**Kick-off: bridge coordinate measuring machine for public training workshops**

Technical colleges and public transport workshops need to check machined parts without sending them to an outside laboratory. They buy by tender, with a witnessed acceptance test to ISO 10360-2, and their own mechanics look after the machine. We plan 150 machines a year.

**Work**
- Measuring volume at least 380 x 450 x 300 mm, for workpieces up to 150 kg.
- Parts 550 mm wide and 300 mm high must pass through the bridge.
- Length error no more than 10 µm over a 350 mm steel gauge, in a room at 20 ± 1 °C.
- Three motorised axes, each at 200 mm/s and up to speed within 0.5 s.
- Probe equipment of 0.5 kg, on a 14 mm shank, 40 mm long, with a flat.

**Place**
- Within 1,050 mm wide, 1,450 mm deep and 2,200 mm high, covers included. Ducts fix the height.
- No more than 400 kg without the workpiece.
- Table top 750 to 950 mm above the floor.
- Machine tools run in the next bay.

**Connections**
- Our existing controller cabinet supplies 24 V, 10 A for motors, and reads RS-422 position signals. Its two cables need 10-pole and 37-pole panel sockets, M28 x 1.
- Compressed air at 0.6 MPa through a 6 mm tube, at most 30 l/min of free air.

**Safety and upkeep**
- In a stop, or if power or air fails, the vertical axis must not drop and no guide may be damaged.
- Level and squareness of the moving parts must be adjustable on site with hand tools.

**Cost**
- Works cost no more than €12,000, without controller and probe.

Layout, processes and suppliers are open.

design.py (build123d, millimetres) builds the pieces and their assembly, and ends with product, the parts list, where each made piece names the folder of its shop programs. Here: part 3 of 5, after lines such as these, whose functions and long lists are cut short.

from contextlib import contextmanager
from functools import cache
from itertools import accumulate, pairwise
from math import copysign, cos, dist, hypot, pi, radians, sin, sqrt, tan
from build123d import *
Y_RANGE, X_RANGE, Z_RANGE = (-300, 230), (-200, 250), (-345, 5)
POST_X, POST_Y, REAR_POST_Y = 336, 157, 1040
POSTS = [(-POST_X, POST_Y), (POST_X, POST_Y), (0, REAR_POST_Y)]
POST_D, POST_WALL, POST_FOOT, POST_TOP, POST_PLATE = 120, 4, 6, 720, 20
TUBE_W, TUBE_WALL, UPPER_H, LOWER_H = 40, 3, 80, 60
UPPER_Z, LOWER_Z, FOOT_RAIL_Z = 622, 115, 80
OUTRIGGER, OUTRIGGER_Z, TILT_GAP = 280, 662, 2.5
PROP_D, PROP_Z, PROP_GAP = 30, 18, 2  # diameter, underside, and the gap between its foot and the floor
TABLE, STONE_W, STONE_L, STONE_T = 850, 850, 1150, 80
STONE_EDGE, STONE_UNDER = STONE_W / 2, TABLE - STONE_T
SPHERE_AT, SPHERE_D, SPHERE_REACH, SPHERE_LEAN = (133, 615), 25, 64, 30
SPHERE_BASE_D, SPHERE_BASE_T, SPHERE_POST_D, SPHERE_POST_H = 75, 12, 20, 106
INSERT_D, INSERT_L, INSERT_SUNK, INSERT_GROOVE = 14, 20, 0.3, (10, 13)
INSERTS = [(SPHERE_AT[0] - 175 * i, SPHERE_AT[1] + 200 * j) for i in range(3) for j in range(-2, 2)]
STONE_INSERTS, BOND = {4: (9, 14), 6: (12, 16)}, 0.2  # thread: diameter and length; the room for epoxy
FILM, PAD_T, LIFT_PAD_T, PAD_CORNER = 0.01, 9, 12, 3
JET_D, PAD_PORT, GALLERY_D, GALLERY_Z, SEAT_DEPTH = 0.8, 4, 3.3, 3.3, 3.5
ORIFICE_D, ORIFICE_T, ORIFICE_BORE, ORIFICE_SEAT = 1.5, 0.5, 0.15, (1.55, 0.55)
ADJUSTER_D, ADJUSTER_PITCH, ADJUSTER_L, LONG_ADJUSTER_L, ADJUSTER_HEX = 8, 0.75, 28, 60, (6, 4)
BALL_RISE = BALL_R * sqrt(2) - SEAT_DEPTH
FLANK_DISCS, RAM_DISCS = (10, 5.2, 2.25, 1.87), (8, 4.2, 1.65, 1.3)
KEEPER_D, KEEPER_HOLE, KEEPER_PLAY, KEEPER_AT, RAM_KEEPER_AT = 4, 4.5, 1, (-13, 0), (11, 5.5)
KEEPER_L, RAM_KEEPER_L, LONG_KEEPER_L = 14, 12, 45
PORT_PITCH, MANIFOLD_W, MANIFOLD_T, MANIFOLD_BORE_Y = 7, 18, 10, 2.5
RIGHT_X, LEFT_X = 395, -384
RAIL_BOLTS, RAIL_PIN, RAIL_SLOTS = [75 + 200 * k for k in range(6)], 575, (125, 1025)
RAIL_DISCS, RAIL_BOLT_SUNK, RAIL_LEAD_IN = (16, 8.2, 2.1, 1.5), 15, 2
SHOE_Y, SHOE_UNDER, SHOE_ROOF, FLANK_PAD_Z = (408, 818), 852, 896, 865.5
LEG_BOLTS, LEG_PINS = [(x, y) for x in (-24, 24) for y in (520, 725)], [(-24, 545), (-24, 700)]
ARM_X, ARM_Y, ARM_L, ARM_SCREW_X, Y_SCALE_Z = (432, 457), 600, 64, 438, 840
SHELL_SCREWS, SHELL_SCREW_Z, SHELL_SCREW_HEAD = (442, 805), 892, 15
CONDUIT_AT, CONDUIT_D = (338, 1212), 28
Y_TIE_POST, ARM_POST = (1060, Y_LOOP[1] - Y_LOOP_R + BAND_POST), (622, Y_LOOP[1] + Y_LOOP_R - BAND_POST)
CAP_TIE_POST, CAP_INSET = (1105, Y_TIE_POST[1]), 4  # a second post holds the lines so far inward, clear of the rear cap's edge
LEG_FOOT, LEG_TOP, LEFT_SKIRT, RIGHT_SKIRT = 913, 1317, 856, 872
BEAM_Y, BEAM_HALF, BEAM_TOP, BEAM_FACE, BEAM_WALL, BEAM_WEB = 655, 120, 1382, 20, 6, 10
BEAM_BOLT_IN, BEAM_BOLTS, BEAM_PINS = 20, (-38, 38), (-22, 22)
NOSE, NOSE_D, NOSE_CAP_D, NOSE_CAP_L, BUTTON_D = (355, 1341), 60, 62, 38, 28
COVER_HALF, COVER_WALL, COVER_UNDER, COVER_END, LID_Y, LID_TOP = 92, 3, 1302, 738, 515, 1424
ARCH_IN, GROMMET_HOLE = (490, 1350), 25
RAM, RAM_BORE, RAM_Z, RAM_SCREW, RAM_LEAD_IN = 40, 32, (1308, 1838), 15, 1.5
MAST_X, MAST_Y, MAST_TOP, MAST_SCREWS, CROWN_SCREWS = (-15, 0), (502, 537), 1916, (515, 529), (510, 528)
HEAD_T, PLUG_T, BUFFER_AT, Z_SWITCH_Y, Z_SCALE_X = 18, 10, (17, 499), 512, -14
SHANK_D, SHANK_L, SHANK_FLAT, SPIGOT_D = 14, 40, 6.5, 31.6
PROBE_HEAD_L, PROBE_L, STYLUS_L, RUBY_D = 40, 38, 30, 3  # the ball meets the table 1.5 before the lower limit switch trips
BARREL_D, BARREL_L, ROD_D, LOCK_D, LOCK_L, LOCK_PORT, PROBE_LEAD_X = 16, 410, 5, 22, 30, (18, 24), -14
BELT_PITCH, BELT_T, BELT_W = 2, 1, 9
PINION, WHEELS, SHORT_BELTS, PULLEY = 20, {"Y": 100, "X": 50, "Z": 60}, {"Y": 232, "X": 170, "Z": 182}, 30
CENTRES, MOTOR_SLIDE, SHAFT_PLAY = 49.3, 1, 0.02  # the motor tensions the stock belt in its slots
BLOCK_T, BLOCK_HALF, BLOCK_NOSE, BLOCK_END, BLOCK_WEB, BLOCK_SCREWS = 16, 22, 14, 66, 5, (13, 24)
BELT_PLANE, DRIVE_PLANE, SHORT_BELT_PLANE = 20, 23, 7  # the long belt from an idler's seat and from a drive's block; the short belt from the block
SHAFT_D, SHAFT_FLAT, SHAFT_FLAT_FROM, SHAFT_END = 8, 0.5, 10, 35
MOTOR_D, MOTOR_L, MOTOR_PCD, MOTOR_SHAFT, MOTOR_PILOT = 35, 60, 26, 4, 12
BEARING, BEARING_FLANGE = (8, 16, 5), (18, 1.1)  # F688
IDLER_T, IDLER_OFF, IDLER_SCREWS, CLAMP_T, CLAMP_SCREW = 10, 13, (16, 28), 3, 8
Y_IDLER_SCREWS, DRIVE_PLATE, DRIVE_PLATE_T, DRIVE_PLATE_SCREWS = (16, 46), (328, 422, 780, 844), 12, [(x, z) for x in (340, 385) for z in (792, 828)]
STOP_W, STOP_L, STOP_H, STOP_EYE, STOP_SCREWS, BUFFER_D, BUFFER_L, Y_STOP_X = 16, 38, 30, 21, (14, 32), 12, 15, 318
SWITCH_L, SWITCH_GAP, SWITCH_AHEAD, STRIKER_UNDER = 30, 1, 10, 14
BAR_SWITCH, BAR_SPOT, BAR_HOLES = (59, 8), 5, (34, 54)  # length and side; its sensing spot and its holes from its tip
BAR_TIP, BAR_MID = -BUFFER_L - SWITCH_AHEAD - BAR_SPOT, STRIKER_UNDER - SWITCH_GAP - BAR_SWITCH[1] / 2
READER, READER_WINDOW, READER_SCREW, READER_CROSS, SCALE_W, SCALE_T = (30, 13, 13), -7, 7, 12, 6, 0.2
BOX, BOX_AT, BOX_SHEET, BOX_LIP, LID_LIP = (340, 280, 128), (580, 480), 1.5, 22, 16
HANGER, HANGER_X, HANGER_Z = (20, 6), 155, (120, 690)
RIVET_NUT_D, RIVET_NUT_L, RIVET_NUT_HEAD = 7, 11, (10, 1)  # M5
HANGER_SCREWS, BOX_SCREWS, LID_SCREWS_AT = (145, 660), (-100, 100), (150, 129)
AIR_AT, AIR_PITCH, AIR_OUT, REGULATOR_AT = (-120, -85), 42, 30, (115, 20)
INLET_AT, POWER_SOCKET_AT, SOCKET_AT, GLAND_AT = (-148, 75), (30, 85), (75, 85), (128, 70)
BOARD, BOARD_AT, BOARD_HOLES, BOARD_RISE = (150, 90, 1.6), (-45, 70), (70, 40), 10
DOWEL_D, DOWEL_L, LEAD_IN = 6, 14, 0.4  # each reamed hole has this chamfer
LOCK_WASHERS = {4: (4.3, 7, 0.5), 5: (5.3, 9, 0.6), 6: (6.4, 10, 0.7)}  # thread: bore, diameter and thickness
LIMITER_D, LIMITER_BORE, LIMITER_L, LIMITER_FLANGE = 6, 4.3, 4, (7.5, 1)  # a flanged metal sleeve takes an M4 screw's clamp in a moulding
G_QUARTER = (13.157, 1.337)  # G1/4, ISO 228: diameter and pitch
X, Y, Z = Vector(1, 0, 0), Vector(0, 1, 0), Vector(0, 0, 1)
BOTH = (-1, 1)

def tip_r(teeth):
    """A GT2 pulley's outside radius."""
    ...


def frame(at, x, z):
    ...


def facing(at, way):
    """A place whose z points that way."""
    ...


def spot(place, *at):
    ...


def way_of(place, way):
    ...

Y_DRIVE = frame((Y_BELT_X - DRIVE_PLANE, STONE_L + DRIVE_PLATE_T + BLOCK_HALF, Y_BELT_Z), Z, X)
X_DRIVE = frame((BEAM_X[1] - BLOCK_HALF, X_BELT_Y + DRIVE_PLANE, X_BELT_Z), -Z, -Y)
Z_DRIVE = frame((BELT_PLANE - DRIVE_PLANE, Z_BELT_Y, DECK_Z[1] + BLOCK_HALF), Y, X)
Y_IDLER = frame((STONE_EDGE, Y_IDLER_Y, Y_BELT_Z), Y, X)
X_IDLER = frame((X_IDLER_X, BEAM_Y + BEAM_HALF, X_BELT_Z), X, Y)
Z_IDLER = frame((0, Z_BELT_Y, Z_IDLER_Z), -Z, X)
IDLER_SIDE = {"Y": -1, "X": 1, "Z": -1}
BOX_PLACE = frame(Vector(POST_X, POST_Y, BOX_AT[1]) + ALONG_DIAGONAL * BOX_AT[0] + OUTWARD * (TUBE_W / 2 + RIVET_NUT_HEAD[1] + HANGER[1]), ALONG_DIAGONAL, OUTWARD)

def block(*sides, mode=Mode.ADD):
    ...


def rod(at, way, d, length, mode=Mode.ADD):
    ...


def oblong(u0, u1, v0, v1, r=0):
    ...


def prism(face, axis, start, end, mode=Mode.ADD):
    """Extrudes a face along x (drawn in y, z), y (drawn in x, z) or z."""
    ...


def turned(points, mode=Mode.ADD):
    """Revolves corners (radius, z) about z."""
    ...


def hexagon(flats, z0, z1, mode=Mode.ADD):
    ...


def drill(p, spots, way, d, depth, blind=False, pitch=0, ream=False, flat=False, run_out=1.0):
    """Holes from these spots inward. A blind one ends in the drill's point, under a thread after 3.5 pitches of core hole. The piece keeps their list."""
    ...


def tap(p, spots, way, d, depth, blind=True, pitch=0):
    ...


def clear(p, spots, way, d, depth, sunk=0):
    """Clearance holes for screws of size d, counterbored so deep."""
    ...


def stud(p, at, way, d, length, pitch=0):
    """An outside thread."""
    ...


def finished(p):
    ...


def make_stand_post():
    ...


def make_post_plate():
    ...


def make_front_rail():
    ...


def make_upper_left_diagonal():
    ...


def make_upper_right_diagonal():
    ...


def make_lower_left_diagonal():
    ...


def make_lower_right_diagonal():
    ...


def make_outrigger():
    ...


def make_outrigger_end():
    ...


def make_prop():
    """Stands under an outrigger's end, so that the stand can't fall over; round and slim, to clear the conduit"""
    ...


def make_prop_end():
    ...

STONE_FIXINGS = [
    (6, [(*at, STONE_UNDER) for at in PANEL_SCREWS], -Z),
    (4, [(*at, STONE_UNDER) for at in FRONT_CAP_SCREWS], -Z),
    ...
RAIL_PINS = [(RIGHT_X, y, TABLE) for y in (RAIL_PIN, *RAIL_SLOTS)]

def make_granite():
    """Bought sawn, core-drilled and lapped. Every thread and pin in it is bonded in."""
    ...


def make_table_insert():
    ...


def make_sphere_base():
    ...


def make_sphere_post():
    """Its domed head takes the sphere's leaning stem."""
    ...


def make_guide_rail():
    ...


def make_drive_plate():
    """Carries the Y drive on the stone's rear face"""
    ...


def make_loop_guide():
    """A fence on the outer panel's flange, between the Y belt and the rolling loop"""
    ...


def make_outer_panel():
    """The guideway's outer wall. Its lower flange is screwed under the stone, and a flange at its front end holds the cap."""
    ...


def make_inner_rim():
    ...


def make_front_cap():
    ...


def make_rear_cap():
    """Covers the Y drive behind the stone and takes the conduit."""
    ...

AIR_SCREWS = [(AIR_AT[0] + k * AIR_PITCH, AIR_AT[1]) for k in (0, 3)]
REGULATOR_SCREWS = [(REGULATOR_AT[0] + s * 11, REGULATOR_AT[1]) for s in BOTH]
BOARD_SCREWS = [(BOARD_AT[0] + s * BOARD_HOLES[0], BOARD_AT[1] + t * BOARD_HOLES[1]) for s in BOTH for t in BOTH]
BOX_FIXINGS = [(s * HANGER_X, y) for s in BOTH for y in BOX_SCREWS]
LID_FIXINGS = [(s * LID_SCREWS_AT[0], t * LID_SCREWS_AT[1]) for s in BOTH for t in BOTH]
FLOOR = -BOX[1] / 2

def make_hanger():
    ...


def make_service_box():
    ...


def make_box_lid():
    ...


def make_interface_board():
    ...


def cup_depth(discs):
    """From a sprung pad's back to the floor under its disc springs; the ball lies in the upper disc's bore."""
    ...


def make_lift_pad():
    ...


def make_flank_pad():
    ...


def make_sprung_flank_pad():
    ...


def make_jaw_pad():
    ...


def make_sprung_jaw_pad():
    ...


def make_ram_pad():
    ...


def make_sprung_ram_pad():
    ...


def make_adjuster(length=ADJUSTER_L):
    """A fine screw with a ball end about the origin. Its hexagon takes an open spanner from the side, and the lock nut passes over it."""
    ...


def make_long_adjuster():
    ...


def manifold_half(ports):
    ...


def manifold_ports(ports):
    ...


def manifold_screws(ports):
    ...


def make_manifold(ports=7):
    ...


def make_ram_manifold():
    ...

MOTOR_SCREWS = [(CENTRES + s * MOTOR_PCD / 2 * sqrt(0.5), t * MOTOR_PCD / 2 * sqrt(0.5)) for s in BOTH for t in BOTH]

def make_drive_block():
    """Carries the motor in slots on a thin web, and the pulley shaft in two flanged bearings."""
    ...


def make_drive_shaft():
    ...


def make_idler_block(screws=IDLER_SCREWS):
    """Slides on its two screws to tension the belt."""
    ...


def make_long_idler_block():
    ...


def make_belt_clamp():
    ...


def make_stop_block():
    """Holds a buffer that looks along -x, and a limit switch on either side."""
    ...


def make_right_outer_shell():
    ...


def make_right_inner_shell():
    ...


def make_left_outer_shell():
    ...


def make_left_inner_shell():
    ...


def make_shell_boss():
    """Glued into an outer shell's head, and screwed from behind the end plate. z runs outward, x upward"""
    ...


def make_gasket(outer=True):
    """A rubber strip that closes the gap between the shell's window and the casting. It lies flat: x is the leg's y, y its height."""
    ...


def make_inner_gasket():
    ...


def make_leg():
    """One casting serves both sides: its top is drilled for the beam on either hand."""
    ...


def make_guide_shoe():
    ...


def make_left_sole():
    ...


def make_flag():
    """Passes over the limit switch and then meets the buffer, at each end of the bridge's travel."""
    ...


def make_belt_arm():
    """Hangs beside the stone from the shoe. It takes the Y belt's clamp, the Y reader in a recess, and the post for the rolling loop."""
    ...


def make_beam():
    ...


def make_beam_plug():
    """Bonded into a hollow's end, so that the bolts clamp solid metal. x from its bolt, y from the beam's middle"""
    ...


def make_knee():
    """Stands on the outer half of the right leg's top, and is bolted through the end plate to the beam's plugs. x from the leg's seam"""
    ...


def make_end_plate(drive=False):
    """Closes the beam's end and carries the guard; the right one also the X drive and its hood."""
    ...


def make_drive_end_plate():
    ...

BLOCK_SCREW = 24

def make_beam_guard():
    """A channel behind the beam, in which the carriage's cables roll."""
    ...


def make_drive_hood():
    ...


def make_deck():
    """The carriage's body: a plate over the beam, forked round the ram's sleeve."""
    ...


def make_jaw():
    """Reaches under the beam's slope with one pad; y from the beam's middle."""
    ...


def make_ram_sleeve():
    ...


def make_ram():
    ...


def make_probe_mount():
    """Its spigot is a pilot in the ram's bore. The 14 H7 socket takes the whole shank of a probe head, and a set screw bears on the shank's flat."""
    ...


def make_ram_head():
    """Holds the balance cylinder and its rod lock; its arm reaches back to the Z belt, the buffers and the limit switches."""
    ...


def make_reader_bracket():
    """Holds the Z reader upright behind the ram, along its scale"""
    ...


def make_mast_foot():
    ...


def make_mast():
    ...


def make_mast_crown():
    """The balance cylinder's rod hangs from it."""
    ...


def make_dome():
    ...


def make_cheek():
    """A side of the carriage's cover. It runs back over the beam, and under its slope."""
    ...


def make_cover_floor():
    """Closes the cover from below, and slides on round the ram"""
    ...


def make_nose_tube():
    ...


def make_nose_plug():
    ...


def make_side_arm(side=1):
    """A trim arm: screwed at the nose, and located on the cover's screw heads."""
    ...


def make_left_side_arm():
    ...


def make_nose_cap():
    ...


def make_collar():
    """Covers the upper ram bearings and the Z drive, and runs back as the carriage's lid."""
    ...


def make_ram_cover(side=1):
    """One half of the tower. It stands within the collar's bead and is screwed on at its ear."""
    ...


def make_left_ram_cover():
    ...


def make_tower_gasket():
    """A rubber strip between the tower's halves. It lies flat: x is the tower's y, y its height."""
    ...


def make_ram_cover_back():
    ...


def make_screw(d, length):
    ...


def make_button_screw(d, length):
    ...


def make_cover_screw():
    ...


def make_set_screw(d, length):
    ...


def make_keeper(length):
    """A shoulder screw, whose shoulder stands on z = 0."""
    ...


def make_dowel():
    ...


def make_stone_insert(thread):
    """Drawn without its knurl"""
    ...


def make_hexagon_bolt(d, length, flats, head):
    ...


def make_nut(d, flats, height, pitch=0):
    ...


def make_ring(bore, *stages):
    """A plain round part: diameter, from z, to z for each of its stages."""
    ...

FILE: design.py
@cache
def make_studded(d, height, thread, length, pitch=0, bore=0, socket=0, flats=False):
    """A foot, buffer, spacer or fitting: a body on z = 0, a stud below it, and perhaps a passage or a tapped hole."""
    with BuildPart() as p:
        hexagon(d, 0, height) if flats else turned([(0, 0), (d / 2, 0), (d / 2, height, min(d / 8, height / 3)), (0, height)])
        stud(p, (0, 0, 0), -Z, thread, length, pitch)
        if bore:
            rod((0, 0, -length), Z, bore, height + length, Mode.SUBTRACT)
        if socket:
            tap(p, [(0, 0, height)], -Z, socket, min(2.5 * socket, height + length), blind=height > 15)
    return finished(p)


@cache
def make_rivet_nut():
    """Drawn without the bulge that setting raises behind the wall"""
    with BuildPart() as p:
        rod((0, 0, 0), Z, *RIVET_NUT_HEAD)
        rod((0, 0, 0), -Z, RIVET_NUT_D, RIVET_NUT_L)
        tap(p, [(0, 0, RIVET_NUT_HEAD[1])], -Z, 5, RIVET_NUT_HEAD[1] + RIVET_NUT_L, blind=False)
    return finished(p)


@cache
def make_nipple(thread, flats):
    with BuildPart() as p:
        hexagon(flats, 0, 2)
        turned([(0, 2), (1, 2), (1, 4), (1.3, 4), (0.9, 6), (0, 6)])
        stud(p, (0, 0, 0), -Z, thread, thread - 0.2)
        rod((0, 0, -thread), Z, 1.2, 12, Mode.SUBTRACT)
    return finished(p)


@cache
def make_gland():
    with BuildPart() as p:
        hexagon(36, 0, 8)
        turned([(0, 8), (18, 8), (18, 26, 3), (0, 26)])
        stud(p, (0, 0, 0), -Z, 32, 12, 1.5)
        rod((0, 0, -12), Z, 25, 40, Mode.SUBTRACT)
        rod((0, 0, 8), Z, CONDUIT_D + 0.5, 20, Mode.SUBTRACT)
    return finished(p)


@cache
def make_reference_sphere():
    reach = SPHERE_REACH - SPHERE_POST_D / 2
    with BuildPart() as p:
        turned([(0, 0), (4.5, 0), (4.5, reach - 28), (3, reach - 16), (3, reach), (0, reach)])
        with Locations((0, 0, reach)):
            Sphere(SPHERE_D / 2)
        stud(p, (0, 0, 0), -Z, 5, 7)
    return finished(p)


@cache
def make_motor_case():
    r = MOTOR_D / 2
    with BuildPart() as p:
        turned([(0, -MOTOR_L), (r - 1, -MOTOR_L, 1), (r - 1, 14 - MOTOR_L), (r, 14 - MOTOR_L), (r, 0), (MOTOR_PILOT / 2 - 0.02, 0), (MOTOR_PILOT / 2 - 0.02, 2), (0, 2)])
        turned([(0, -40.05), (8.1, -40.05), (8.1, -11.95), (MOTOR_SHAFT / 2 + 0.02, -11.95), (MOTOR_SHAFT / 2 + 0.02, 2), (0, 2)], Mode.SUBTRACT)
        tap(p, [(x - CENTRES, y, 0) for x, y in MOTOR_SCREWS], -Z, 3, 6)
    return finished(p)


PINION_TOP = DRIVE_PLANE - BELT_W / 2 - 1


@cache
def make_motor_rotor():
    r, end = MOTOR_SHAFT / 2, BLOCK_WEB + PINION_TOP
    with BuildPart() as p:
        turned([(0, -40), (8, -40), (8, -12), (r, -12), (r, end), (0, end)])
        block(r - SHAFT_FLAT, r, -r, r, BLOCK_WEB + 2, end, mode=Mode.SUBTRACT)
    return finished(p)


def toothed(teeth, z0, z1):
    """A GT2 rim."""
    with BuildSketch() as rim:
        Circle(tip_r(teeth))
        with PolarLocations(tip_r(teeth) - 0.2, teeth):
            Circle(0.55, mode=Mode.SUBTRACT)
    prism(rim.face(), "z", z0, z1)


@cache
def make_pulley(teeth, bore, rim, hub, *flanges):
    """A timing pulley with a set screw in its hub."""
    with BuildPart() as p:
        toothed(teeth, *rim)
        for d, z0, z1 in (hub, *flanges):
            rod((0, 0, z0), Z, d, z1 - z0)
        rod((0, 0, -1), Z, bore + 0.02, 40, Mode.SUBTRACT)
        tap(p, [(hub[0] / 2, 0, (hub[1] + hub[2]) / 2)], -X, 3, hub[0] / 2 - bore / 2 + 0.5, blind=False)
    return finished(p)


# The short belt's wheels are measured from the drive's block; drive pulley and idler from an idler's seat
SHORT_RIM, LONG_RIM = (SHORT_BELT_PLANE - 5, SHORT_BELT_PLANE + 5), (BELT_PLANE - 4.8, BELT_PLANE + 4.8)
FLANGES, PULLEY_SHIFT = ((23, LONG_RIM[0] - 0.7, LONG_RIM[0]), (23, LONG_RIM[1], LONG_RIM[1] + 0.7)), DRIVE_PLANE - BELT_PLANE
PINION_HUB, WHEEL_HUB, PULLEY_HUB = (16, SHORT_RIM[1], PINION_TOP), (16, SHORT_RIM[1], PINION_TOP), (16, FLANGES[1][2], SHAFT_END - PULLEY_SHIFT)
IDLER_TOP = BELT_PLANE + 7


@cache
def make_idler_wheel():
    with BuildPart() as p:
        toothed(PULLEY, *LONG_RIM)
        for d, z0, z1 in FLANGES:
            rod((0, 0, z0), Z, d, z1 - z0)
        rod((0, 0, 0), Z, 8.04, 40, Mode.SUBTRACT)
    return finished(p)


@cache
def make_belt(span, far_teeth, near_teeth, width):
    """An endless belt, drawn without its teeth"""
    def loop(out):
        a, b = tip_r(near_teeth) + out, tip_r(far_teeth) + out
        lean = (a - b) / span
        up = sqrt(1 - lean**2)
        with BuildSketch() as face:
            with BuildLine():
                ThreePointArc((a * lean, a * up), (-a, 0), (a * lean, -a * up))
                Line((a * lean, -a * up), (span + b * lean, -b * up))
                ThreePointArc((span + b * lean, -b * up), (span + b, 0), (span + b * lean, b * up))
                Line((span + b * lean, b * up), (a * lean, a * up))
            make_face()
        return face.face()

    with BuildPart() as p:
        prism(loop(BELT_T), "z", -width / 2, width / 2)
        prism(loop(0), "z", -width / 2, width / 2, Mode.SUBTRACT)
    return finished(p)


@cache
def make_scale(length):
    with BuildPart() as p:
        block(0, length, -SCALE_W / 2, SCALE_W / 2, 0, SCALE_T)
    return finished(p)


@cache
def make_reader():
    """Its window lies on z = 0, toward the end away from the lead; it reads along x. It is screwed from the back or across."""
    long, wide, deep = READER
    with BuildPart() as p:
        prism(oblong(-long / 2, long / 2, -wide / 2, wide / 2, 1), "z", 0, deep)
        block(READER_WINDOW - 5, READER_WINDOW + 5, -3, 3, 0, 0.3, mode=Mode.SUBTRACT)
        tap(p, [(s * READER_SCREW, 0, deep) for s in BOTH], -Z, 3, 6)
        clear(p, [(s * READER_CROSS, -wide / 2, deep / 2) for s in BOTH], Y, 3, wide)
    return finished(p)


@cache
def make_limit_switch():
    """Its sensing face lies on z = 0."""
    with BuildPart() as p:
        stud(p, (0, 0, 0), -Z, 8, SWITCH_L, 1)
    return finished(p)


@cache
def make_bar_switch():
    """It lies along x from its tip, and senses upward."""
    length, side = BAR_SWITCH
    with BuildPart() as p:
        prism(oblong(-side / 2, side / 2, -side / 2, side / 2, 0.5), "x", 0, length)
        drill(p, [(x, -side / 2, 0) for x in BAR_HOLES], Y, 3.2, side)
    return finished(p)


@cache
def make_terminal_block():
    """A metal case that carries the screens through, with keyed sockets for the signal leads."""
    with BuildPart() as p:
        block(-BLOCK_SCREW - 4, BLOCK_SCREW + 4, -7, 7, 0, 3)
        block(4 - BLOCK_SCREW, BLOCK_SCREW - 4, -7, 7, 0, 12)
        for k in range(-3, 4):
            block(5.5 * k - 2, 5.5 * k + 2, -5, 5, 9, 12, mode=Mode.SUBTRACT)
        clear(p, [(s * BLOCK_SCREW, 0, 3) for s in BOTH], -Z, 3, 3)
    return finished(p)


@cache
def make_balance_barrel():
    with BuildPart() as p:
        rod((0, 0, 0), -Z, BARREL_D, BARREL_L)
        stud(p, (0, 0, 0), Z, 12, 9, 1)
        rod((0, 0, -8), -Z, 12.04, BARREL_L - 14, Mode.SUBTRACT)
        rod((0, 0, -9), Z, ROD_D + 0.04, 20, Mode.SUBTRACT)
    return finished(p)


ROD_END_L, ROD_NUT_T, ROD_THREAD = 18, 2.5, (4, 6)  # the rod's thread below the rod end, for the lock nut, and within it


@cache
def make_balance_rod():
    """Hollow: the air goes down it and comes out above the piston. Its passage and the cylinder's seals and vent are not drawn"""
    top = MAST_TOP - ROD_END_L - RAM_Z[1] - ROD_THREAD[0]
    with BuildPart() as p:
        rod((0, 0, Z_RANGE[0] - 30), Z, 12, 12)
        rod((0, 0, Z_RANGE[0] - 20), Z, ROD_D, top - Z_RANGE[0] + 20)
        stud(p, (0, 0, top), Z, ROD_D, sum(ROD_THREAD))
    return finished(p)


@cache
def make_rod_end():
    """It swivels, so that the rod puts no side load on the ram; drawn as one piece"""
    with BuildPart() as p:
        rod((0, 0, 0), Z, 12, ROD_END_L)
        rod((0, 0, ROD_END_L / 2), -X, 7, 12)
        tap(p, [(0, 0, 0)], Z, ROD_D, 7.5, blind=False)
        tap(p, [(0, 0, ROD_END_L)], -Z, 5, 8, blind=False)
    return finished(p)


@cache
def make_rod_lock():
    with BuildPart() as p:
        turned([(0, 0), (LOCK_D / 2, 0), (LOCK_D / 2, LOCK_L, 2), (0, LOCK_L)])
        stud(p, (0, 0, 0), -Z, 12, 8, 1)
        rod((0, 0, LOCK_PORT[1]), -X, 8, LOCK_PORT[0])
        rod((0, 0, -8), Z, ROD_D + 0.2, LOCK_L + 8, Mode.SUBTRACT)
    return finished(p)


@cache
def make_probe_head():
    """Its shoulder lies on z = 0. The flat on its shank looks toward -y, and the lead's socket is in the shank's end."""
    r = SHANK_D / 2 - 0.01
    with BuildPart() as p:
        turned([(0, -PROBE_HEAD_L), (7, -PROBE_HEAD_L), (12.5, 10 - PROBE_HEAD_L), (12.5, 0), (r, 0), (r, SHANK_L - 1), (r - 1, SHANK_L), (0, SHANK_L)])
        block(-r, r, -r, -SHANK_FLAT, 1, PLUG_T - 1, mode=Mode.SUBTRACT)
        tap(p, [(0, 0, -PROBE_HEAD_L)], Z, 8, 7)
    return finished(p)


@cache
def make_probe():
    with BuildPart() as p:
        turned([(0, 0), (6.5, 0), (6.5, 7 - PROBE_L), (3, -PROBE_L), (0, -PROBE_L)])
        stud(p, (0, 0, 0), Z, 8, 5)
        tap(p, [(0, 0, -PROBE_L)], Z, 2, 4)
    return finished(p)


@cache
def make_stylus():
    with BuildPart() as p:
        turned([(0, 0), (1.5, 0), (1.5, -3), (0.75, -5), (0.75, -STYLUS_L), (0, -STYLUS_L)])
        with Locations((0, 0, -STYLUS_L)):
            Sphere(RUBY_D / 2)
        stud(p, (0, 0, 0), Z, 2, 3)
    return finished(p)


AIR_MID = AIR_OUT - BOX_SHEET


@cache
def make_air_unit():
    """Shut-off valve, water separator, coalescing filter, and regulator with gauge, in one row. Its back lies on z = 0."""
    end = 3 * AIR_PITCH + 20
    with BuildPart() as p:
        for k in range(4):
            prism(oblong(k * AIR_PITCH - 20, k * AIR_PITCH + 20, -22, 22, 4), "z", 0, AIR_MID + 20)
        rod((-20, 0, AIR_MID), X, 24, end + 20)
        rod((0, 0, AIR_MID + 20), Z, 14, 16)  # inlet
        for k, d, length in ((0, 28, 42), (3, 34, 62)):
            rod((k * AIR_PITCH, 0, AIR_MID), Y, d, length)
        for k in (1, 2):
            rod((k * AIR_PITCH, 0, AIR_MID), -Y, 32, 110)
            rod((k * AIR_PITCH, 0, AIR_MID), -Y, 10, 128)
        rod((3 * AIR_PITCH, 0, AIR_MID + 20), Z, 40, 20)
        tap(p, [(k * AIR_PITCH, 0, 0) for k in (0, 3)], Z, 4, 10)
        tap(p, [(end, 0, AIR_MID)], -X, G_QUARTER[0], 10, pitch=G_QUARTER[1])
    return finished(p)


OUTLETS, VALVE_D, VALVE_L = (14, 28, 42), 12, 26


@cache
def make_air_distributor():
    """A block with three push-in outlets, along z."""
    with BuildPart() as p:
        block(-13, 13, -13, 13, 0, 54)
        for z in OUTLETS:
            rod((0, -13, z), -Y, 10, 8)
        stud(p, (0, 0, 0), -Z, G_QUARTER[0], 8, G_QUARTER[1])
        tap(p, [(13, 0, 40)], -X, 10, 9, pitch=1)
    return finished(p)

@cache
def make_balance_regulator():
    with BuildPart() as p:
        prism(oblong(-18, 18, -18, 18, 4), "z", 0, 36)
        rod((0, 18, 18), Y, 26, 38)
        for s in BOTH:
            rod((s * 9, -18, 18), -Y, 9, 8)
        tap(p, [(s * 11, 0, 0) for s in BOTH], Z, 4, 10)
        tap(p, [(0, 0, 36)], -Z, 10, 9, pitch=1)
    return finished(p)


# ---- The pieces ----

PIECES, SHAPES = {}, {}


def made(name, shape, material, finish, folder=None):
    SHAPES[name], PIECES[name] = shape, {"folder": folder or name.lower().replace(" ", "_"), "material": material, "finish": finish}


def bought(name, shape, what, material=None, finish=None, grams=None):
    SHAPES[name], PIECES[name] = shape, {k: v for k, v in dict(bought=what, material=material, finish=finish, grams=grams).items() if v}


STEEL, SHEET, ALU = "mild steel S235", "steel DC01", "aluminium 6061-T6"
WHITE, BLACK, CREAM, GUIDE, RED = "#eeeeec paint", "#1c1d1e paint", "#e6dfc2 paint", "#38393b anodised", "#d8321e rubber"
ANODISED = "#1c1d1e anodised"
WHITE_ABS, BLACK_ABS = "#f4f4f4 plastic", "#1c1d1e plastic"

made("Stand post", make_stand_post, STEEL, WHITE)
made("Post plate", make_post_plate, STEEL, WHITE)
made("Front rail", make_front_rail, STEEL, WHITE)
made("Foot rail", make_front_rail, STEEL, BLACK, "front_rail")
made("Upper left diagonal", make_upper_left_diagonal, STEEL, WHITE)
made("Upper right diagonal", make_upper_right_diagonal, STEEL, WHITE)
made("Lower left diagonal", make_lower_left_diagonal, STEEL, WHITE)
made("Lower right diagonal", make_lower_right_diagonal, STEEL, WHITE)
made("Outrigger", make_outrigger, STEEL, WHITE)
made("Outrigger end", make_outrigger_end, STEEL, WHITE)
made("Prop", make_prop, STEEL, WHITE)
made("Prop end", make_prop_end, STEEL, WHITE)
made("Table insert", make_table_insert, "stainless steel 303", "stainless steel")
made("Sphere base", make_sphere_base, "stainless steel 303", "stainless steel")
made("Sphere post", make_sphere_post, "stainless steel 303", "stainless steel")
made("Guide rail", make_guide_rail, ALU, GUIDE)
made("Drive plate", make_drive_plate, ALU, "aluminium")
made("Loop guide", make_loop_guide, SHEET, WHITE)
made("Outer panel", make_outer_panel, SHEET, WHITE)
made("Inner rim", make_inner_rim, SHEET, WHITE)
made("Front cap", make_front_cap, "ABS", "#e6dfc2 plastic")
made("Rear cap", make_rear_cap, SHEET, CREAM)
made("Hanger", make_hanger, STEEL, BLACK)
made("Service box", make_service_box, SHEET, WHITE)
made("Box lid", make_box_lid, SHEET, WHITE)
made("Interface board", make_interface_board, "FR4", "green plastic")
made("Lift pad", make_lift_pad, "phosphor bronze", "bronze")
made("Flank pad", make_flank_pad, "phosphor bronze", "bronze")
made("Sprung flank pad", make_sprung_flank_pad, "phosphor bronze", "bronze")
made("Jaw pad", make_jaw_pad, "phosphor bronze", "bronze")
made("Sprung jaw pad", make_sprung_jaw_pad, "phosphor bronze", "bronze")
made("Ram pad", make_ram_pad, "phosphor bronze", "bronze")
made("Sprung ram pad", make_sprung_ram_pad, "phosphor bronze", "bronze")
made("Adjuster", make_adjuster, "alloy steel 42CrMo4", "blackened steel")
made("Long adjuster", make_long_adjuster, "alloy steel 42CrMo4", "blackened steel")
made("Manifold", make_manifold, ALU, "aluminium")
made("Ram manifold", make_ram_manifold, ALU, "aluminium")
made("Drive block", make_drive_block, ALU, "aluminium")
made("Drive shaft", make_drive_shaft, "stainless steel 303", "stainless steel")
made("Idler block", make_idler_block, ALU, "aluminium")
made("Long idler block", make_long_idler_block, ALU, "aluminium")
made("Belt clamp", make_belt_clamp, ALU, "aluminium")
made("Stop block", make_stop_block, ALU, ANODISED)
made("Leg", make_leg, "aluminium A356", BLACK)
made("Right outer shell", make_right_outer_shell, "ABS", WHITE_ABS)
made("Right inner shell", make_right_inner_shell, "ABS", WHITE_ABS)
made("Left outer shell", make_left_outer_shell, "ABS", WHITE_ABS)
made("Left inner shell", make_left_inner_shell, "ABS", WHITE_ABS)
made("Shell boss", make_shell_boss, ALU, "aluminium")
made("Outer gasket", make_gasket, "rubber EPDM", RED)
made("Inner gasket", make_inner_gasket, "rubber EPDM", RED)
made("Guide shoe", make_guide_shoe, ALU, ANODISED)
made("Left sole", make_left_sole, ALU, ANODISED)
made("Flag", make_flag, ALU, ANODISED)
made("Belt arm", make_belt_arm, ALU, "aluminium")
made("Beam", make_beam, ALU, "#262728 anodised")
made("Beam plug", make_beam_plug, ALU, "aluminium")
made("Knee", make_knee, ALU, "aluminium")
made("End plate", make_end_plate, ALU, BLACK)
made("Drive end plate", make_drive_end_plate, ALU, BLACK)
made("Beam guard", make_beam_guard, "aluminium 5052-H32", BLACK)
made("Drive hood", make_drive_hood, "PA12", BLACK)
made("Deck", make_deck, ALU, ANODISED)
made("Jaw", make_jaw, ALU, ANODISED)
made("Ram sleeve", make_ram_sleeve, ALU, ANODISED)
made("Ram", make_ram, ALU, GUIDE)
made("Probe mount", make_probe_mount, ALU, ANODISED)
made("Ram head", make_ram_head, ALU, "aluminium")
made("Mast foot", make_mast_foot, ALU, "aluminium")
made("Reader bracket", make_reader_bracket, ALU, "aluminium")
made("Mast", make_mast, ALU, "aluminium")
made("Mast crown", make_mast_crown, ALU, "aluminium")
made("Dome", make_dome, "PA12", BLACK)
made("Cheek", make_cheek, "aluminium 5052-H32", BLACK)
made("Cover floor", make_cover_floor, "ABS", BLACK_ABS)
made("Nose tube", make_nose_tube, ALU, ANODISED)
made("Nose plug", make_nose_plug, ALU, "aluminium")
made("Right side arm", make_side_arm, "ABS", WHITE_ABS)
made("Left side arm", make_left_side_arm, "ABS", WHITE_ABS)
made("Nose cap", make_nose_cap, "acetal (POM)", WHITE_ABS)
made("Collar", make_collar, "ABS", BLACK_ABS)
made("Right ram cover", make_ram_cover, "ABS", WHITE_ABS)
made("Left ram cover", make_left_ram_cover, "ABS", WHITE_ABS)
made("Tower gasket", make_tower_gasket, "rubber EPDM", RED)
made("Ram cover back", make_ram_cover_back, "ABS", BLACK_ABS)

Y_SPAN, X_SPAN, Z_SPAN = (abs((drive.position - idler.position).dot(way)) for drive, idler, way in ((Y_DRIVE, Y_IDLER, Y), (X_DRIVE, X_IDLER, X), (Z_DRIVE, Z_IDLER, Z)))
SCALE_L = {axis: high - low + 20 for axis, (low, high) in (("Y", Y_RANGE), ("X", X_RANGE), ("Z", Z_RANGE))}
MOTOR, IDLER, CYLINDER = "DC servo motor with tachometer, 35 mm, 24 V 40 W, 0.09 N m", "toothed idler GT2 30T with ball bearings", "low-friction air cylinder, bore 12, stroke 360, hollow rod"

bought("Granite", make_granite, "granite surface plate 850 x 1150 x 80, lapped to grade 0, drilled to drawing", "granite", "#3f423d granite", 231000)
bought("Levelling foot", lambda: make_studded(100, POST_FOOT, 16, 40), "levelling foot 100, M16 x 40", "steel", "zinc steel")
bought("Isolator", lambda: make_studded(80, 38, 16, 30), "anti-vibration levelling mount 80 x 38, M16, 4 kN", "steel", "black rubber", 550)  # the rear one bears 2.9 kN at most
bought("Anti-tilt bolt", lambda: make_hexagon_bolt(12, 80, 18, 7.5), "ISO4017 M12x80")
bought("Thin nut M16", lambda: make_nut(16, 24, 8), "ISO4035 M16")
bought("Thin nut M12", lambda: make_nut(12, 18, 6), "ISO4035 M12")
bought("Thin nut M5", lambda: make_nut(ROD_D, 8, ROD_NUT_T), "ISO4035 M5")
bought("Adjuster nut", lambda: make_nut(8, 13, 4, ADJUSTER_PITCH), "ISO4035 M8x0.75")
bought("Switch nut", lambda: make_nut(8, 13, 4, 1), "ISO4035 M8x1")
bought("Reference sphere", make_reference_sphere, "ceramic reference sphere 25 on its steel stem, M5", "ceramic", "#f2f0ea ceramic", 50)
for name, series, count, (d, bore, free, fitted) in (("Flank springs", "A", "three", FLANK_DISCS), ("Ram springs", "B", "three", RAM_DISCS), ("Rail springs", "B", "two", RAIL_DISCS)):  # each stack is drawn as one ring
    bought(name, lambda size=(bore, (d, 0, fitted)): make_ring(*size), f"disc springs DIN 2093 {series} {d} x {bore}, {count} in series, free {free}, fitted {fitted}", "spring steel", "blackened steel")
SPRINGS = {"Sprung flank pad": ("Flank springs", FLANK_DISCS), "Sprung jaw pad": ("Flank springs", FLANK_DISCS), "Sprung ram pad": ("Ram springs", RAM_DISCS)}
for length in (RAM_KEEPER_L, KEEPER_L, LONG_KEEPER_L):
    bought(f"Keeper {length} long", lambda length=length: make_keeper(length), f"shoulder screw {KEEPER_D} x {length}, M3", "stainless steel", "stainless steel")
for thread, (d, length) in STONE_INSERTS.items():
    bought(f"Stone insert M{thread}", lambda thread=thread: make_stone_insert(thread), f"knurled bush M{thread}, {d} x {length}, for bonding into stone", "stainless steel", "stainless steel")
bought("Orifice", lambda: make_ring(ORIFICE_BORE, (ORIFICE_D, 0, ORIFICE_T)), f"ruby orifice {ORIFICE_D} x {ORIFICE_T}, bore {ORIFICE_BORE}", "ceramic", "#b0203a ruby")
for name, thread, flats in (("Hose nipple", 3, 4.5), ("Pad nipple", PAD_PORT, 5)):
    bought(name, lambda size=(thread, flats): make_nipple(*size), f"barbed nipple M{thread} for 3 mm tube, thread coated with sealant", "brass", "brass")
bought("Push-in fitting", lambda: make_studded(9, 12, 5, 4, bore=2.5), "push-in fitting M5 for 4 mm tube, with sealing ring", "brass", "brass")
bought("Port plug", lambda: make_studded(8, 3, 5, 4, flats=True), "plug M5 with sealing ring", "brass", "brass")
bought("Motor", make_motor_case, MOTOR, "steel", "#202122 paint", 260)
bought("Motor rotor", make_motor_rotor, MOTOR, "steel", "steel", 60)
bought("Pinion", lambda: make_pulley(PINION, MOTOR_SHAFT, SHORT_RIM, PINION_HUB, (16, SHORT_RIM[0] - 0.7, SHORT_RIM[0])), f"timing pulley GT2 {PINION}T, bore 4", "aluminium", "aluminium")
for axis, teeth in WHEELS.items():
    bought(f"{axis} belt wheel", lambda teeth=teeth: make_pulley(teeth, SHAFT_D, SHORT_RIM, WHEEL_HUB, (10, BEARING_FLANGE[1], SHORT_RIM[0])), f"timing pulley GT2 {teeth}T, bore 8", "aluminium", "aluminium")
    bought(f"{axis} short belt", lambda teeth=teeth: make_belt(CENTRES, PINION, teeth, BELT_W), f"toothed belt GT2 x 9, endless, {SHORT_BELTS[axis]} long", "rubber", "black rubber")
bought("Drive pulley", lambda: make_pulley(PULLEY, SHAFT_D, LONG_RIM, PULLEY_HUB, *FLANGES), "timing pulley GT2 30T, bore 8", "aluminium", "aluminium")
bought("Bearing inner ring", lambda: make_ring(BEARING[0], (10.6, 0, BEARING[2])), "flanged ball bearing F688ZZ", "bearing steel", "steel")
bought("Bearing outer ring", lambda: make_ring(10.7, (BEARING[1], 0, BEARING[2]), (BEARING_FLANGE[0], BEARING[2] - BEARING_FLANGE[1], BEARING[2])), "flanged ball bearing F688ZZ", "bearing steel", "steel")
bought("Idler wheel", make_idler_wheel, IDLER, "aluminium", "aluminium")
bought("Idler hub", lambda: make_ring(5.1, (8, IDLER_T, IDLER_TOP), (10, IDLER_T, FLANGES[0][1] - 0.3), (10, FLANGES[1][2] + 0.3, IDLER_TOP)), IDLER, "steel", "steel")
for axis, span in (("Y", Y_SPAN), ("X", X_SPAN), ("Z", Z_SPAN)):
    bought(f"{axis} belt", lambda span=span: make_belt(span, PULLEY, PULLEY, BELT_W), f"toothed belt GT2 x 9, steel cord, {2 * span + PULLEY * BELT_PITCH:.0f} long", "rubber", "black rubber")
    bought(f"{axis} scale", lambda axis=axis: make_scale(SCALE_L[axis]), f"self-adhesive tape scale, 20 micron pitch, with reference mark, {SCALE_L[axis]} long", "steel", "brass")
bought("Reader", make_reader, "optical encoder read head, 1 micron, RS-422, 5 V 0.1 A, with screened lead and keyed plug", "aluminium", BLACK, 12)
bought("Limit switch", make_limit_switch, "inductive proximity switch M8 x 1, factor 1, range 2 mm, normally closed, 24 V", "stainless steel", "stainless steel", 10)
bought("Square limit switch", make_bar_switch, "inductive proximity switch 8 x 8 x 59, side sensing, factor 1, range 2 mm, normally closed, 24 V", "brass", "chrome", 15)
bought("Buffer", lambda: make_studded(BUFFER_D, BUFFER_L, 4, 6), "rubber buffer 12 x 15, M4", "rubber", "black rubber")
bought("Terminal block", make_terminal_block, "screened signal junction in a metal case, 40 poles, keyed sockets, 24 V 1 A", "aluminium", "aluminium", 20)
bought("Balance barrel", make_balance_barrel, CYLINDER, "aluminium", "aluminium", 130)
bought("Balance rod", make_balance_rod, CYLINDER, "stainless steel", "stainless steel", 60)
bought("Rod end", make_rod_end, "swivel rod end M5 with air inlet for 4 mm tube", "brass", "brass")
bought("Rod lock", make_rod_lock, "rod lock for a 5 mm rod, spring applied, 80 N, released from 0.3 MPa, swivel push-in port for 4 mm tube", "aluminium", "aluminium", 45)
bought("Probe head", make_probe_head, f"fixed probe head, {PROBE_HEAD_L} long, shank {SHANK_D} x {SHANK_L} with a flat, M8 socket", "stainless steel", BLACK, 90)
bought("Probe", make_probe, "touch-trigger probe, 13 x 38, M8", "stainless steel", "#303132 paint", 22)
bought("Stylus", make_stylus, f"stylus M2 x {STYLUS_L} with {RUBY_D} mm ruby ball", "stainless steel", "stainless steel")
for length in (15, 25, 35, 40, 50):
    bought(f"Spacer {length} long", lambda length=length: make_studded(7, length, 4, 6, socket=4, flats=True), f"hexagon spacer M4 x {length}, male and female", "steel", "zinc steel")
bought("Nose button", lambda: make_ring(0, (BUTTON_D - 5, -6, 0), *((BUTTON_D - 2.4, z, z + 1) for z in (-5.5, -3)), (BUTTON_D, 0, 1.5)), "ribbed hole plug 25", "TPE", "#2a2a30 plastic")
for name, bore in (("Grommet", GROMMET_HOLE - 4), ("Blind grommet", 0)):
    bought(name, lambda bore=bore: make_ring(bore, (GROMMET_HOLE, 0, COVER_WALL), (GROMMET_HOLE + 4, -1.5, 0), (GROMMET_HOLE + 4, COVER_WALL, COVER_WALL + 1.5)), f"{name.lower()} for a hole of {GROMMET_HOLE} in a wall of {COVER_WALL}", "rubber", "black rubber")
bought("Air unit", make_air_unit, "air service unit G1/4: shut-off valve, water separator, coalescing filter, regulator with gauge", "aluminium", "#2a2b2c paint", 950)
bought("Air distributor", make_air_distributor, "distributor block G1/4, with three push-in outlets and a port M10 x 1", "aluminium", "aluminium", 90)
bought("Air valve", lambda: make_studded(VALVE_D, VALVE_L, 5, 4), "miniature solenoid valve 3/2, normally closed, 24 V 1 W, inlet M5, push-in outlet for 4 mm tube", "aluminium", "aluminium", 15)
bought("Balance regulator", make_balance_regulator, "precision pressure regulator, 0.02 to 0.4 MPa", "aluminium", "#2a2b2c paint", 150)
bought("Pressure switch", lambda: make_studded(19, 34, 10, 7, 1, flats=True), "pressure switch M10 x 1, 0.1 to 1 MPa, 24 V 2 A", "brass", "brass", 45)
bought("Air inlet", lambda: make_studded(19, 22, 14, 14, 1, 6, flats=True), "bulkhead push-in union M14 x 1 for 6 mm tube, with non-return valve", "brass", "chrome")
bought("Inlet nut", lambda: make_nut(14, 19, 4, 1), "bulkhead lock nut M14 x 1", "brass", "chrome")
bought("Power socket", lambda: make_studded(36, 22, 28, 12, 1), "circular panel connector, 10 poles, keyed, 7 A", "aluminium", "#2a2b2c paint", 60)
bought("Controller socket", lambda: make_studded(36, 22, 28, 12, 1), "circular panel connector, 37 poles, keyed, 7 A", "aluminium", "#2a2b2c paint", 60)
bought("Socket nut", lambda: make_nut(28, 34, 4, 1), "connector lock nut M28 x 1", "brass", "chrome")
bought("Conduit gland", make_gland, "conduit gland M32 x 1.5 for 28 mm conduit", "PA6", "black plastic")
bought("Gland nut", lambda: make_nut(32, 39, 6, 1.5), "gland lock nut M32 x 1.5", "PA6", "black plastic")
bought("Cover screw", make_cover_screw, f"large flat-head screw M4 x 8, head {SHELL_SCREW_HEAD}, hexagon socket", "steel", "zinc steel")
bought("Threaded insert", lambda: make_ring(4, (5, -6, 0)), "INSERT M4x6")
bought("Rivet nut", make_rivet_nut, "knurled blind rivet nut M5, flat head, for a wall of 0.5 to 3", "steel", "zinc steel")
bought("Clinch nut M4", lambda: make_ring(4, (5.4, -0.9, 0), (7.9, 0, 2)), "CLINCH M4")
bought("Clinch nut M3", lambda: make_ring(3, (4.2, -0.9, 0), (6.3, 0, 1.5)), "CLINCH M3")
bought("Standoff", lambda: make_ring(3, (4.2, 0, BOARD_RISE)), f"STANDOFF M3x{BOARD_RISE}")
bought("Dowel", make_dowel, f"ISO2338 {DOWEL_D}x{DOWEL_L}")
for thread, (bore, d, t) in LOCK_WASHERS.items():  # drawn pressed flat and without their teeth
    bought(f"Lock washer M{thread}", lambda size=(bore, (d, 0, t)): make_ring(*size), f"serrated lock washer for M{thread}, {bore} x {d} x {t}", "spring steel", "blackened steel")
bought("Screw sleeve", lambda: make_ring(LIMITER_BORE, (LIMITER_D, -LIMITER_L, 0), (LIMITER_FLANGE[0], 0, LIMITER_FLANGE[1])), f"knurled, flanged compression limiter sleeve for M4, {LIMITER_D} x {LIMITER_L}", "brass", "brass")  # drawn without its knurl


# ---- Where each copy stands, on which body, and the order in which it goes in ----

PLACES, BODIES, JOINS, STEPS = {}, {"frame": []}, [], [[]]
HERE = [("frame", Location())]


@contextmanager
def on(body, datum=None):
    """What follows belongs to this body, and is placed from this datum."""
    HERE.append((body, HERE[-1][1] * (datum or Location())))
    yield
    HERE.pop()


def coming(way, travel):
    return {"from": [round(v, 6) + 0.0 for v in way_of(HERE[-1][1], way)], "travel": travel}


def winding(*moves):
    return {"path": [[round(v, 3) + 0.0 for v in way_of(HERE[-1][1], move)] for move in moves]}


@contextmanager
def group(name, way=Z, travel=60, **how):
    """What follows is put together aside, and then comes in from that way."""
    STEPS.append([])
    yield
    inner = STEPS.pop()
    STEPS[-1] += [{"group": name, "steps": inner}, {"put": ["@" + name], **(how or coming(way, travel))}]


def copy_of(piece, place, body=None):
    PLACES.setdefault(piece, []).append(HERE[-1][1] * place)
    name = f"{piece}-{len(PLACES[piece])}"
    BODIES.setdefault(body or HERE[-1][0], []).append(name)
    return name


def step(names, way, travel, **how):
    STEPS[-1].append({"put": names, **(how or coming(way, travel))})


def put(piece, place=Location(), way=Z, travel=60, join=None, **how):
    """Puts one copy in, or a list of them. join: the copy that it is joined to, and how."""
    names = [copy_of(piece, at) for at in (place if isinstance(place, list) else [place])]
    step(names, way, travel, **how)
    JOINS.extend([name, *join] for name in names if join)
    return names if isinstance(place, list) else names[0]


def fit(piece, spots, way, travel=20, join=None, **how):
    """Copies that stand on these spots and come from the way they look."""
    return put(piece, [facing(at, way) for at in spots], way, travel, join, **how)


def screws(d, length, spots, way, kind="Screw", sunk=0, **how):
    maker, standard = {"Screw": (make_screw, "ISO4762"), "Button screw": (make_button_screw, "ISO7380"), "Set screw": (make_set_screw, "ISO4026")}[kind]
    bought(f"{kind} M{d}x{length}", lambda: maker(d, length), f"{standard} M{d}x{length}")
    return fit(f"{kind} M{d}x{length}", spots, way, length + sunk + 2, **how)


def buttons(d, length, spots, way, **how):
    return screws(d, length, spots, way, "Button screw", **how)


def locked(d, length, spots, way, kind="Button screw"):
    """Screws that clamp less than their diameter, each on a serrated washer. The washer comes captive on its screw, but has a step of its own here"""
    fit(f"Lock washer M{d}", spots, way, 5)
    return screws(d, length, [Vector(at) + way * LOCK_WASHERS[d][2] for at in spots], way, kind)


def pad(piece, at, out, inlet, seat, keeper=KEEPER_L, screw="Adjuster", travel=12):
    """An air pad whose face floats over this spot of a guide, with its orifice, its hose nipple, and disc springs if it has them.
    Then the keeper that holds it captive, the screw with its ball, and the lock nut on the wall's outer face at seat."""
    place, size = frame(Vector(at) + out * FILM, inlet, out), SHAPES[piece]().bounding_box().max
    back = round(size.Z, 1)
    with group(f"pad {sum(len(v) for k, v in PLACES.items() if k.endswith(' pad')) + 1}", -out, travel):
        disc = put(piece, place)
        put("Orifice", place * Pos(0, 0, ORIFICE_SEAT[1] - ORIFICE_T), -out, 3, (disc, "glue"))
        fit("Pad nipple", [spot(place, round(size.X, 1), 0, GALLERY_Z)], inlet, 5)
        if piece in SPRINGS:
            springs, discs = SPRINGS[piece]
            put(springs, place * Pos(0, 0, back - cup_depth(discs)), out, 6)
    fit(f"Keeper {keeper} long", [spot(place, *(RAM_KEEPER_AT if keeper == RAM_KEEPER_L else KEEPER_AT), back)], out, keeper + 6)
    fit(screw, [spot(place, 0, 0, back + BALL_RISE)], out, ADJUSTER_L if screw == "Adjuster" else LONG_ADJUSTER_L)
    fit("Adjuster nut", [seat], out, 14)


def manifold(name, place, ports, ends):
    half = manifold_half(ports)
    with on(HERE[-1][0], place):
        with group(name, Z, 20):
            put("Manifold" if ports == 7 else "Ram manifold")
            fit("Hose nipple", manifold_ports(ports), Y, 5)
            for s, piece in zip(BOTH, ends):
                fit(piece, [(s * half, MANIFOLD_BORE_Y, MANIFOLD_T / 2)], X * s, 6)
        buttons(3, 16, [(*at, MANIFOLD_T) for at in manifold_screws(ports)], Z)


DRIVES = {}


def drive(axis, place, seat):
    """Motor, belt reduction and drive pulley on their block. seat: the side of the block that is screwed down."""
    body, rotor, shaft = HERE[-1][0], f"{axis} rotor", f"{axis} shaft"
    hub_z = lambda hub: (hub[1] + hub[2]) / 2
    with on(body, place):
        with group(f"{axis} drive", (X * (axis != "X") - Y * seat).normalized(), 60):
            housing, inners = put("Drive block"), []
            for z, way in ((0, Z), (-BLOCK_T, -Z)):
                at = facing((0, 0, z), way) * Pos(0, 0, BEARING_FLANGE[1] - BEARING[2])
                rings = [copy_of("Bearing outer ring", at), copy_of("Bearing inner ring", at, shaft)]
                step(rings, way, 10)
                JOINS.append([rings[0], housing, "glue"])  # retaining compound
                inners.append(rings[1])
            motor = [copy_of("Motor", Pos(CENTRES, 0, -BLOCK_WEB)), copy_of("Motor rotor", Pos(CENTRES, 0, -BLOCK_WEB), rotor)]
            step(motor, -Z, 30)
            buttons(3, 10, [(*at, 0) for at in MOTOR_SCREWS], Z)
            with on(rotor, Pos(CENTRES, 0, 0)):
                pinion = put("Pinion", travel=20)
                screws(3, 4, [(MOTOR_SHAFT / 2 - SHAFT_FLAT + 4, 0, hub_z(PINION_HUB))], X, "Set screw")
            with on(shaft):
                spindle = put("Drive shaft", way=-Z)
                JOINS.extend([ring, spindle, "glue"] for ring in inners)  # retaining compound
                wheel = put(f"{axis} belt wheel", travel=40)
                screws(3, 4, [(SHAFT_D / 2 - SHAFT_FLAT + 4, 0, hub_z(WHEEL_HUB))], X, "Set screw")
            short = put(f"{axis} short belt", Pos(0, 0, SHORT_BELT_PLANE), in_place="wound")  # an endless belt is slipped over its wheels while slack
            with on(shaft, Pos(0, 0, PULLEY_SHIFT)):
                pulley = put("Drive pulley", travel=25)
                screws(3, 4, [(SHAFT_D / 2 - SHAFT_FLAT + 4, 0, hub_z(PULLEY_HUB))], X, "Set screw")
        screws(5, 50 if axis == "X" else 55, [(x, -seat * BLOCK_HALF, -BLOCK_T / 2) for x in BLOCK_SCREWS], Y * -seat)
        DRIVES[axis] = dict(on=body, place=HERE[-1][1], motor=motor, pinion=pinion, wheel=wheel, short=short, pulley=pulley)


def idler(axis, place, piece="Idler block", fixings=IDLER_SCREWS):
    side = IDLER_SIDE[axis]
    with on(HERE[-1][0], place):
        holder = put(piece, Location() if side < 0 else frame((0, 0, IDLER_T), X, -Z), travel=20)
        screws(4, 20, [(x, side * IDLER_OFF, IDLER_T) for x in fixings], Z)
        wheel = copy_of("Idler wheel", Location(), f"{axis} idler")
        step([copy_of("Idler hub", Location()), wheel], Z, 20)
        JOINS.append([*buttons(5, 25, [(0, 0, IDLER_TOP)], Z), holder, "glue"])  # threadlocker; the drives' other screws and set screws have it too, but are not listed
        # Like the short one, this belt is endless and is slipped on before the idler is drawn back
        DRIVES[axis].update(idler=wheel, idler_place=HERE[-1][1], belt=put(f"{axis} belt", Pos(0, 0, BELT_PLANE), in_place="wound"))


def belt_clamp(axis, at, along, inward):
    """Squeezes the belt against a face of the moving member."""
    with on(HERE[-1][0], frame(Vector(at) + inward * BELT_T, along, inward)):
        DRIVES[axis]["clamp"] = put("Belt clamp", travel=4)
        buttons(3, 10, [(0, s * CLAMP_SCREW, CLAMP_T) for s in BOTH], Z)


def bar_switch(side):
    return Pos(BAR_TIP, side * (STOP_W + BAR_SWITCH[1]) / 2, BAR_MID)


def stop_block(name, place, side):
    with on(HERE[-1][0], place):
        with group(name, Z, 40):
            put("Stop block")
            buffer = fit("Buffer", [(0, 0, STOP_EYE)], -X)[0]
            put("Square limit switch", bar_switch(side), Y * side, 10)
            buttons(3, 12, [spot(bar_switch(side), x, side * BAR_SWITCH[1] / 2, 0) for x in BAR_HOLES], Y * side)
        screws(4, 40, [(x, 0, STOP_H) for x in STOP_SCREWS], Z)
    return buffer


def stand():
    with group("stand", Z, 100):
        posts = []
        for k, at in enumerate(POSTS):
            with group(f"post {k + 1}", Z, 800):
                posts.append(put("Stand post", Pos(*at, POST_FOOT + POST_PLATE)))
                put("Post plate", Pos(*at, POST_FOOT), -Z, join=(posts[k], "weld"))
                put("Post plate", Pos(*at, POST_TOP - POST_PLATE), join=(posts[k], "weld"))
        for piece, a, b, z in (("Foot rail", 0, 1, FOOT_RAIL_Z), ("Lower left diagonal", 0, 2, LOWER_Z), ("Lower right diagonal", 1, 2, LOWER_Z), ("Front rail", 0, 1, UPPER_Z), ("Upper left diagonal", 0, 2, UPPER_Z), ("Upper right diagonal", 1, 2, UPPER_Z)):
            rail = put(piece, frame((*POSTS[a], z), Vector(POSTS[b]) - Vector(POSTS[a]), Z), travel=POST_TOP, join=(posts[a], "weld"))
            JOINS.append([rail, posts[b], "weld"])
        ends = [(s * (OUTRIGGER + TUBE_W / 2), REAR_POST_Y) for s in BOTH]
        for s, at in zip(BOTH, ends):
            place = frame((*POSTS[2], OUTRIGGER_Z), X * s, Z)
            arm = put("Outrigger", place, X * s, join=(posts[2], "weld"))
            end = put("Outrigger end", place * Pos(OUTRIGGER, 0, 0), X * s, join=(arm, "weld"))
            prop = put("Prop", Pos(*at, PROP_Z + POST_PLATE), -Z, join=(end, "weld"))
            put("Prop end", Pos(*at, PROP_Z), -Z, join=(prop, "weld"))
        fit("Levelling foot", [(*at, POST_FOOT) for at in POSTS], -Z, 45)
        fit("Thin nut M16", [(*at, PROP_Z) for at in ends], -Z)  # these lock the props' feet, which bear no load until the table tips
        fit("Levelling foot", [(*at, PROP_GAP + POST_FOOT) for at in ends], -Z, 45)
    fit("Thin nut M16", [(*at, POST_TOP) for at in POSTS], Z)
    mounts = fit("Isolator", [(*at, STONE_UNDER - 38) for at in POSTS], Z, 40)
    fit("Thin nut M12", [(*at, OUTRIGGER_Z + TUBE_W) for at in ends], Z)
    fit("Anti-tilt bolt", [(*at, STONE_UNDER - TILT_GAP - 7.5) for at in ends], Z, 40)
    with group("table", Z, 100):
        stone = put("Granite")
        fit("Table insert", [(*at, TABLE - INSERT_SUNK) for at in INSERTS], Z, 25, (stone, "glue"))
        for thread, spots, out in STONE_FIXINGS:
            fit(f"Stone insert M{thread}", [Vector(at) - out * INSERT_SUNK for at in spots], out, 20, (stone, "glue"))
        put("Dowel", [Pos(at) * Pos(0, 0, -DOWEL_L / 2) for at in RAIL_PINS], travel=10, join=(stone, "glue"))
        put("Guide rail", Pos(RIGHT_X, 0, 0))
        seats = [Vector(RIGHT_X, y, STONE_UNDER + RAIL_BOLT_SUNK) for y in RAIL_BOLTS]
        fit("Rail springs", seats, -Z)
        screws(8, 80, [at - Z * RAIL_DISCS[3] for at in seats], -Z)  # set to that height, with threadlocker
    JOINS.extend([stone, mount, "rests"] for mount in mounts)
    put("Y scale", frame((STONE_EDGE, ARM_Y + READER_WINDOW + Y_RANGE[0] - 10, Y_SCALE_Z), Y, X), X, join=(stone, "glue"))
    fit("Spacer 50 long", [(STONE_EDGE, *at) for at in (Y_TIE_POST, CAP_TIE_POST)], X, 10)
    put("Drive plate", way=Y, travel=20)
    screws(6, 25, [(x, STONE_L + DRIVE_PLATE_T, z) for x, z in DRIVE_PLATE_SCREWS], Y)
    drive("Y", Y_DRIVE, 1)


DISTRIBUTOR = frame((AIR_AT[0] + 3 * AIR_PITCH + 20, AIR_AT[1], AIR_OUT), Z, X)

def service_box():
    with on("frame", BOX_PLACE):
        for z, rail in zip(HANGER_SCREWS, ("Lower right diagonal-1", "Upper right diagonal-1")):
            fit("Rivet nut", [(s * HANGER_X, z - BOX_AT[1], -HANGER[1] - RIVET_NUT_HEAD[1]) for s in BOTH], Z, 15, (rail, "crimp"))
        put("Hanger", [Pos(s * HANGER_X, 0, 0) for s in BOTH])
        buttons(5, 20, [(s * HANGER_X, z - BOX_AT[1], 0) for s in BOTH for z in HANGER_SCREWS], Z)
        with group("service box", Z, 60):
            box = put("Service box")
            put("Standoff", [Pos(*at, 0) for at in BOARD_SCREWS], -Z, 15, (box, "press"))
            for s in BOTH:
                put("Clinch nut M4", [facing((x, y, BOX[2] - BOX_SHEET), -Z) for x, y in LID_FIXINGS if s * y > 0], join=(box, "press"), **winding(Z * -5, Y * -30 * s, Z * 30))
            for (x, z), piece, nut in ((INLET_AT, "Air inlet", "Inlet nut"), (POWER_SOCKET_AT, "Power socket", "Socket nut"), (SOCKET_AT, "Controller socket", "Socket nut"), (GLAND_AT, "Conduit gland", "Gland nut")):
                fit(piece, [(x, FLOOR, z)], -Y)
                put(nut, facing((x, FLOOR + BOX_SHEET, z), Y), **winding(Y * 50, Z * 100))
            with group("air set", **winding(Y * 76, Z * 12, Y * 24, Z * 140)):
                put("Air unit", Pos(*AIR_AT, BOX_SHEET))
                put("Air distributor", DISTRIBUTOR, X, 12)
                fit("Pressure switch", [spot(DISTRIBUTOR, 13, 0, 40)], Z)
            with group("balance set", Z, 140):
                put("Balance regulator", Pos(*REGULATOR_AT, BOX_SHEET))
                fit("Pressure switch", [(*REGULATOR_AT, BOX_SHEET + 36)], Z)
            locked(4, 10, [(*at, 0) for at in AIR_SCREWS + REGULATOR_SCREWS], -Z)
            put("Interface board", Pos(*BOARD_AT, BOARD_RISE), travel=130)
            buttons(3, 8, [(*at, BOARD_RISE + BOARD[2]) for at in BOARD_SCREWS], Z)
        locked(5, 8, [(*at, BOX_SHEET) for at in BOX_FIXINGS], Z)
        put("Box lid", travel=30)
        locked(4, 8, [(*at, BOX[2] + BOX_SHEET) for at in LID_FIXINGS], Z)


def leg_on(foot, beam_side):
    """Bolts a leg onto its shoe or sole, and gives it the pins for the beam."""
    put("Dowel", [Pos(*at, LEG_FOOT - DOWEL_L / 2) for at in LEG_PINS], travel=10, join=(foot, "press"))
    leg = put("Leg", travel=20)
    screws(8, 30, [(*at, SHOE_ROOF) for at in LEG_BOLTS], -Z)
    put("Dowel", [Pos(beam_side * BEAM_BOLT_IN, BEAM_Y + y, LEG_TOP + BEAM_WALL - DOWEL_L) for y in BEAM_PINS], travel=10, join=(leg, "press"))
    return leg
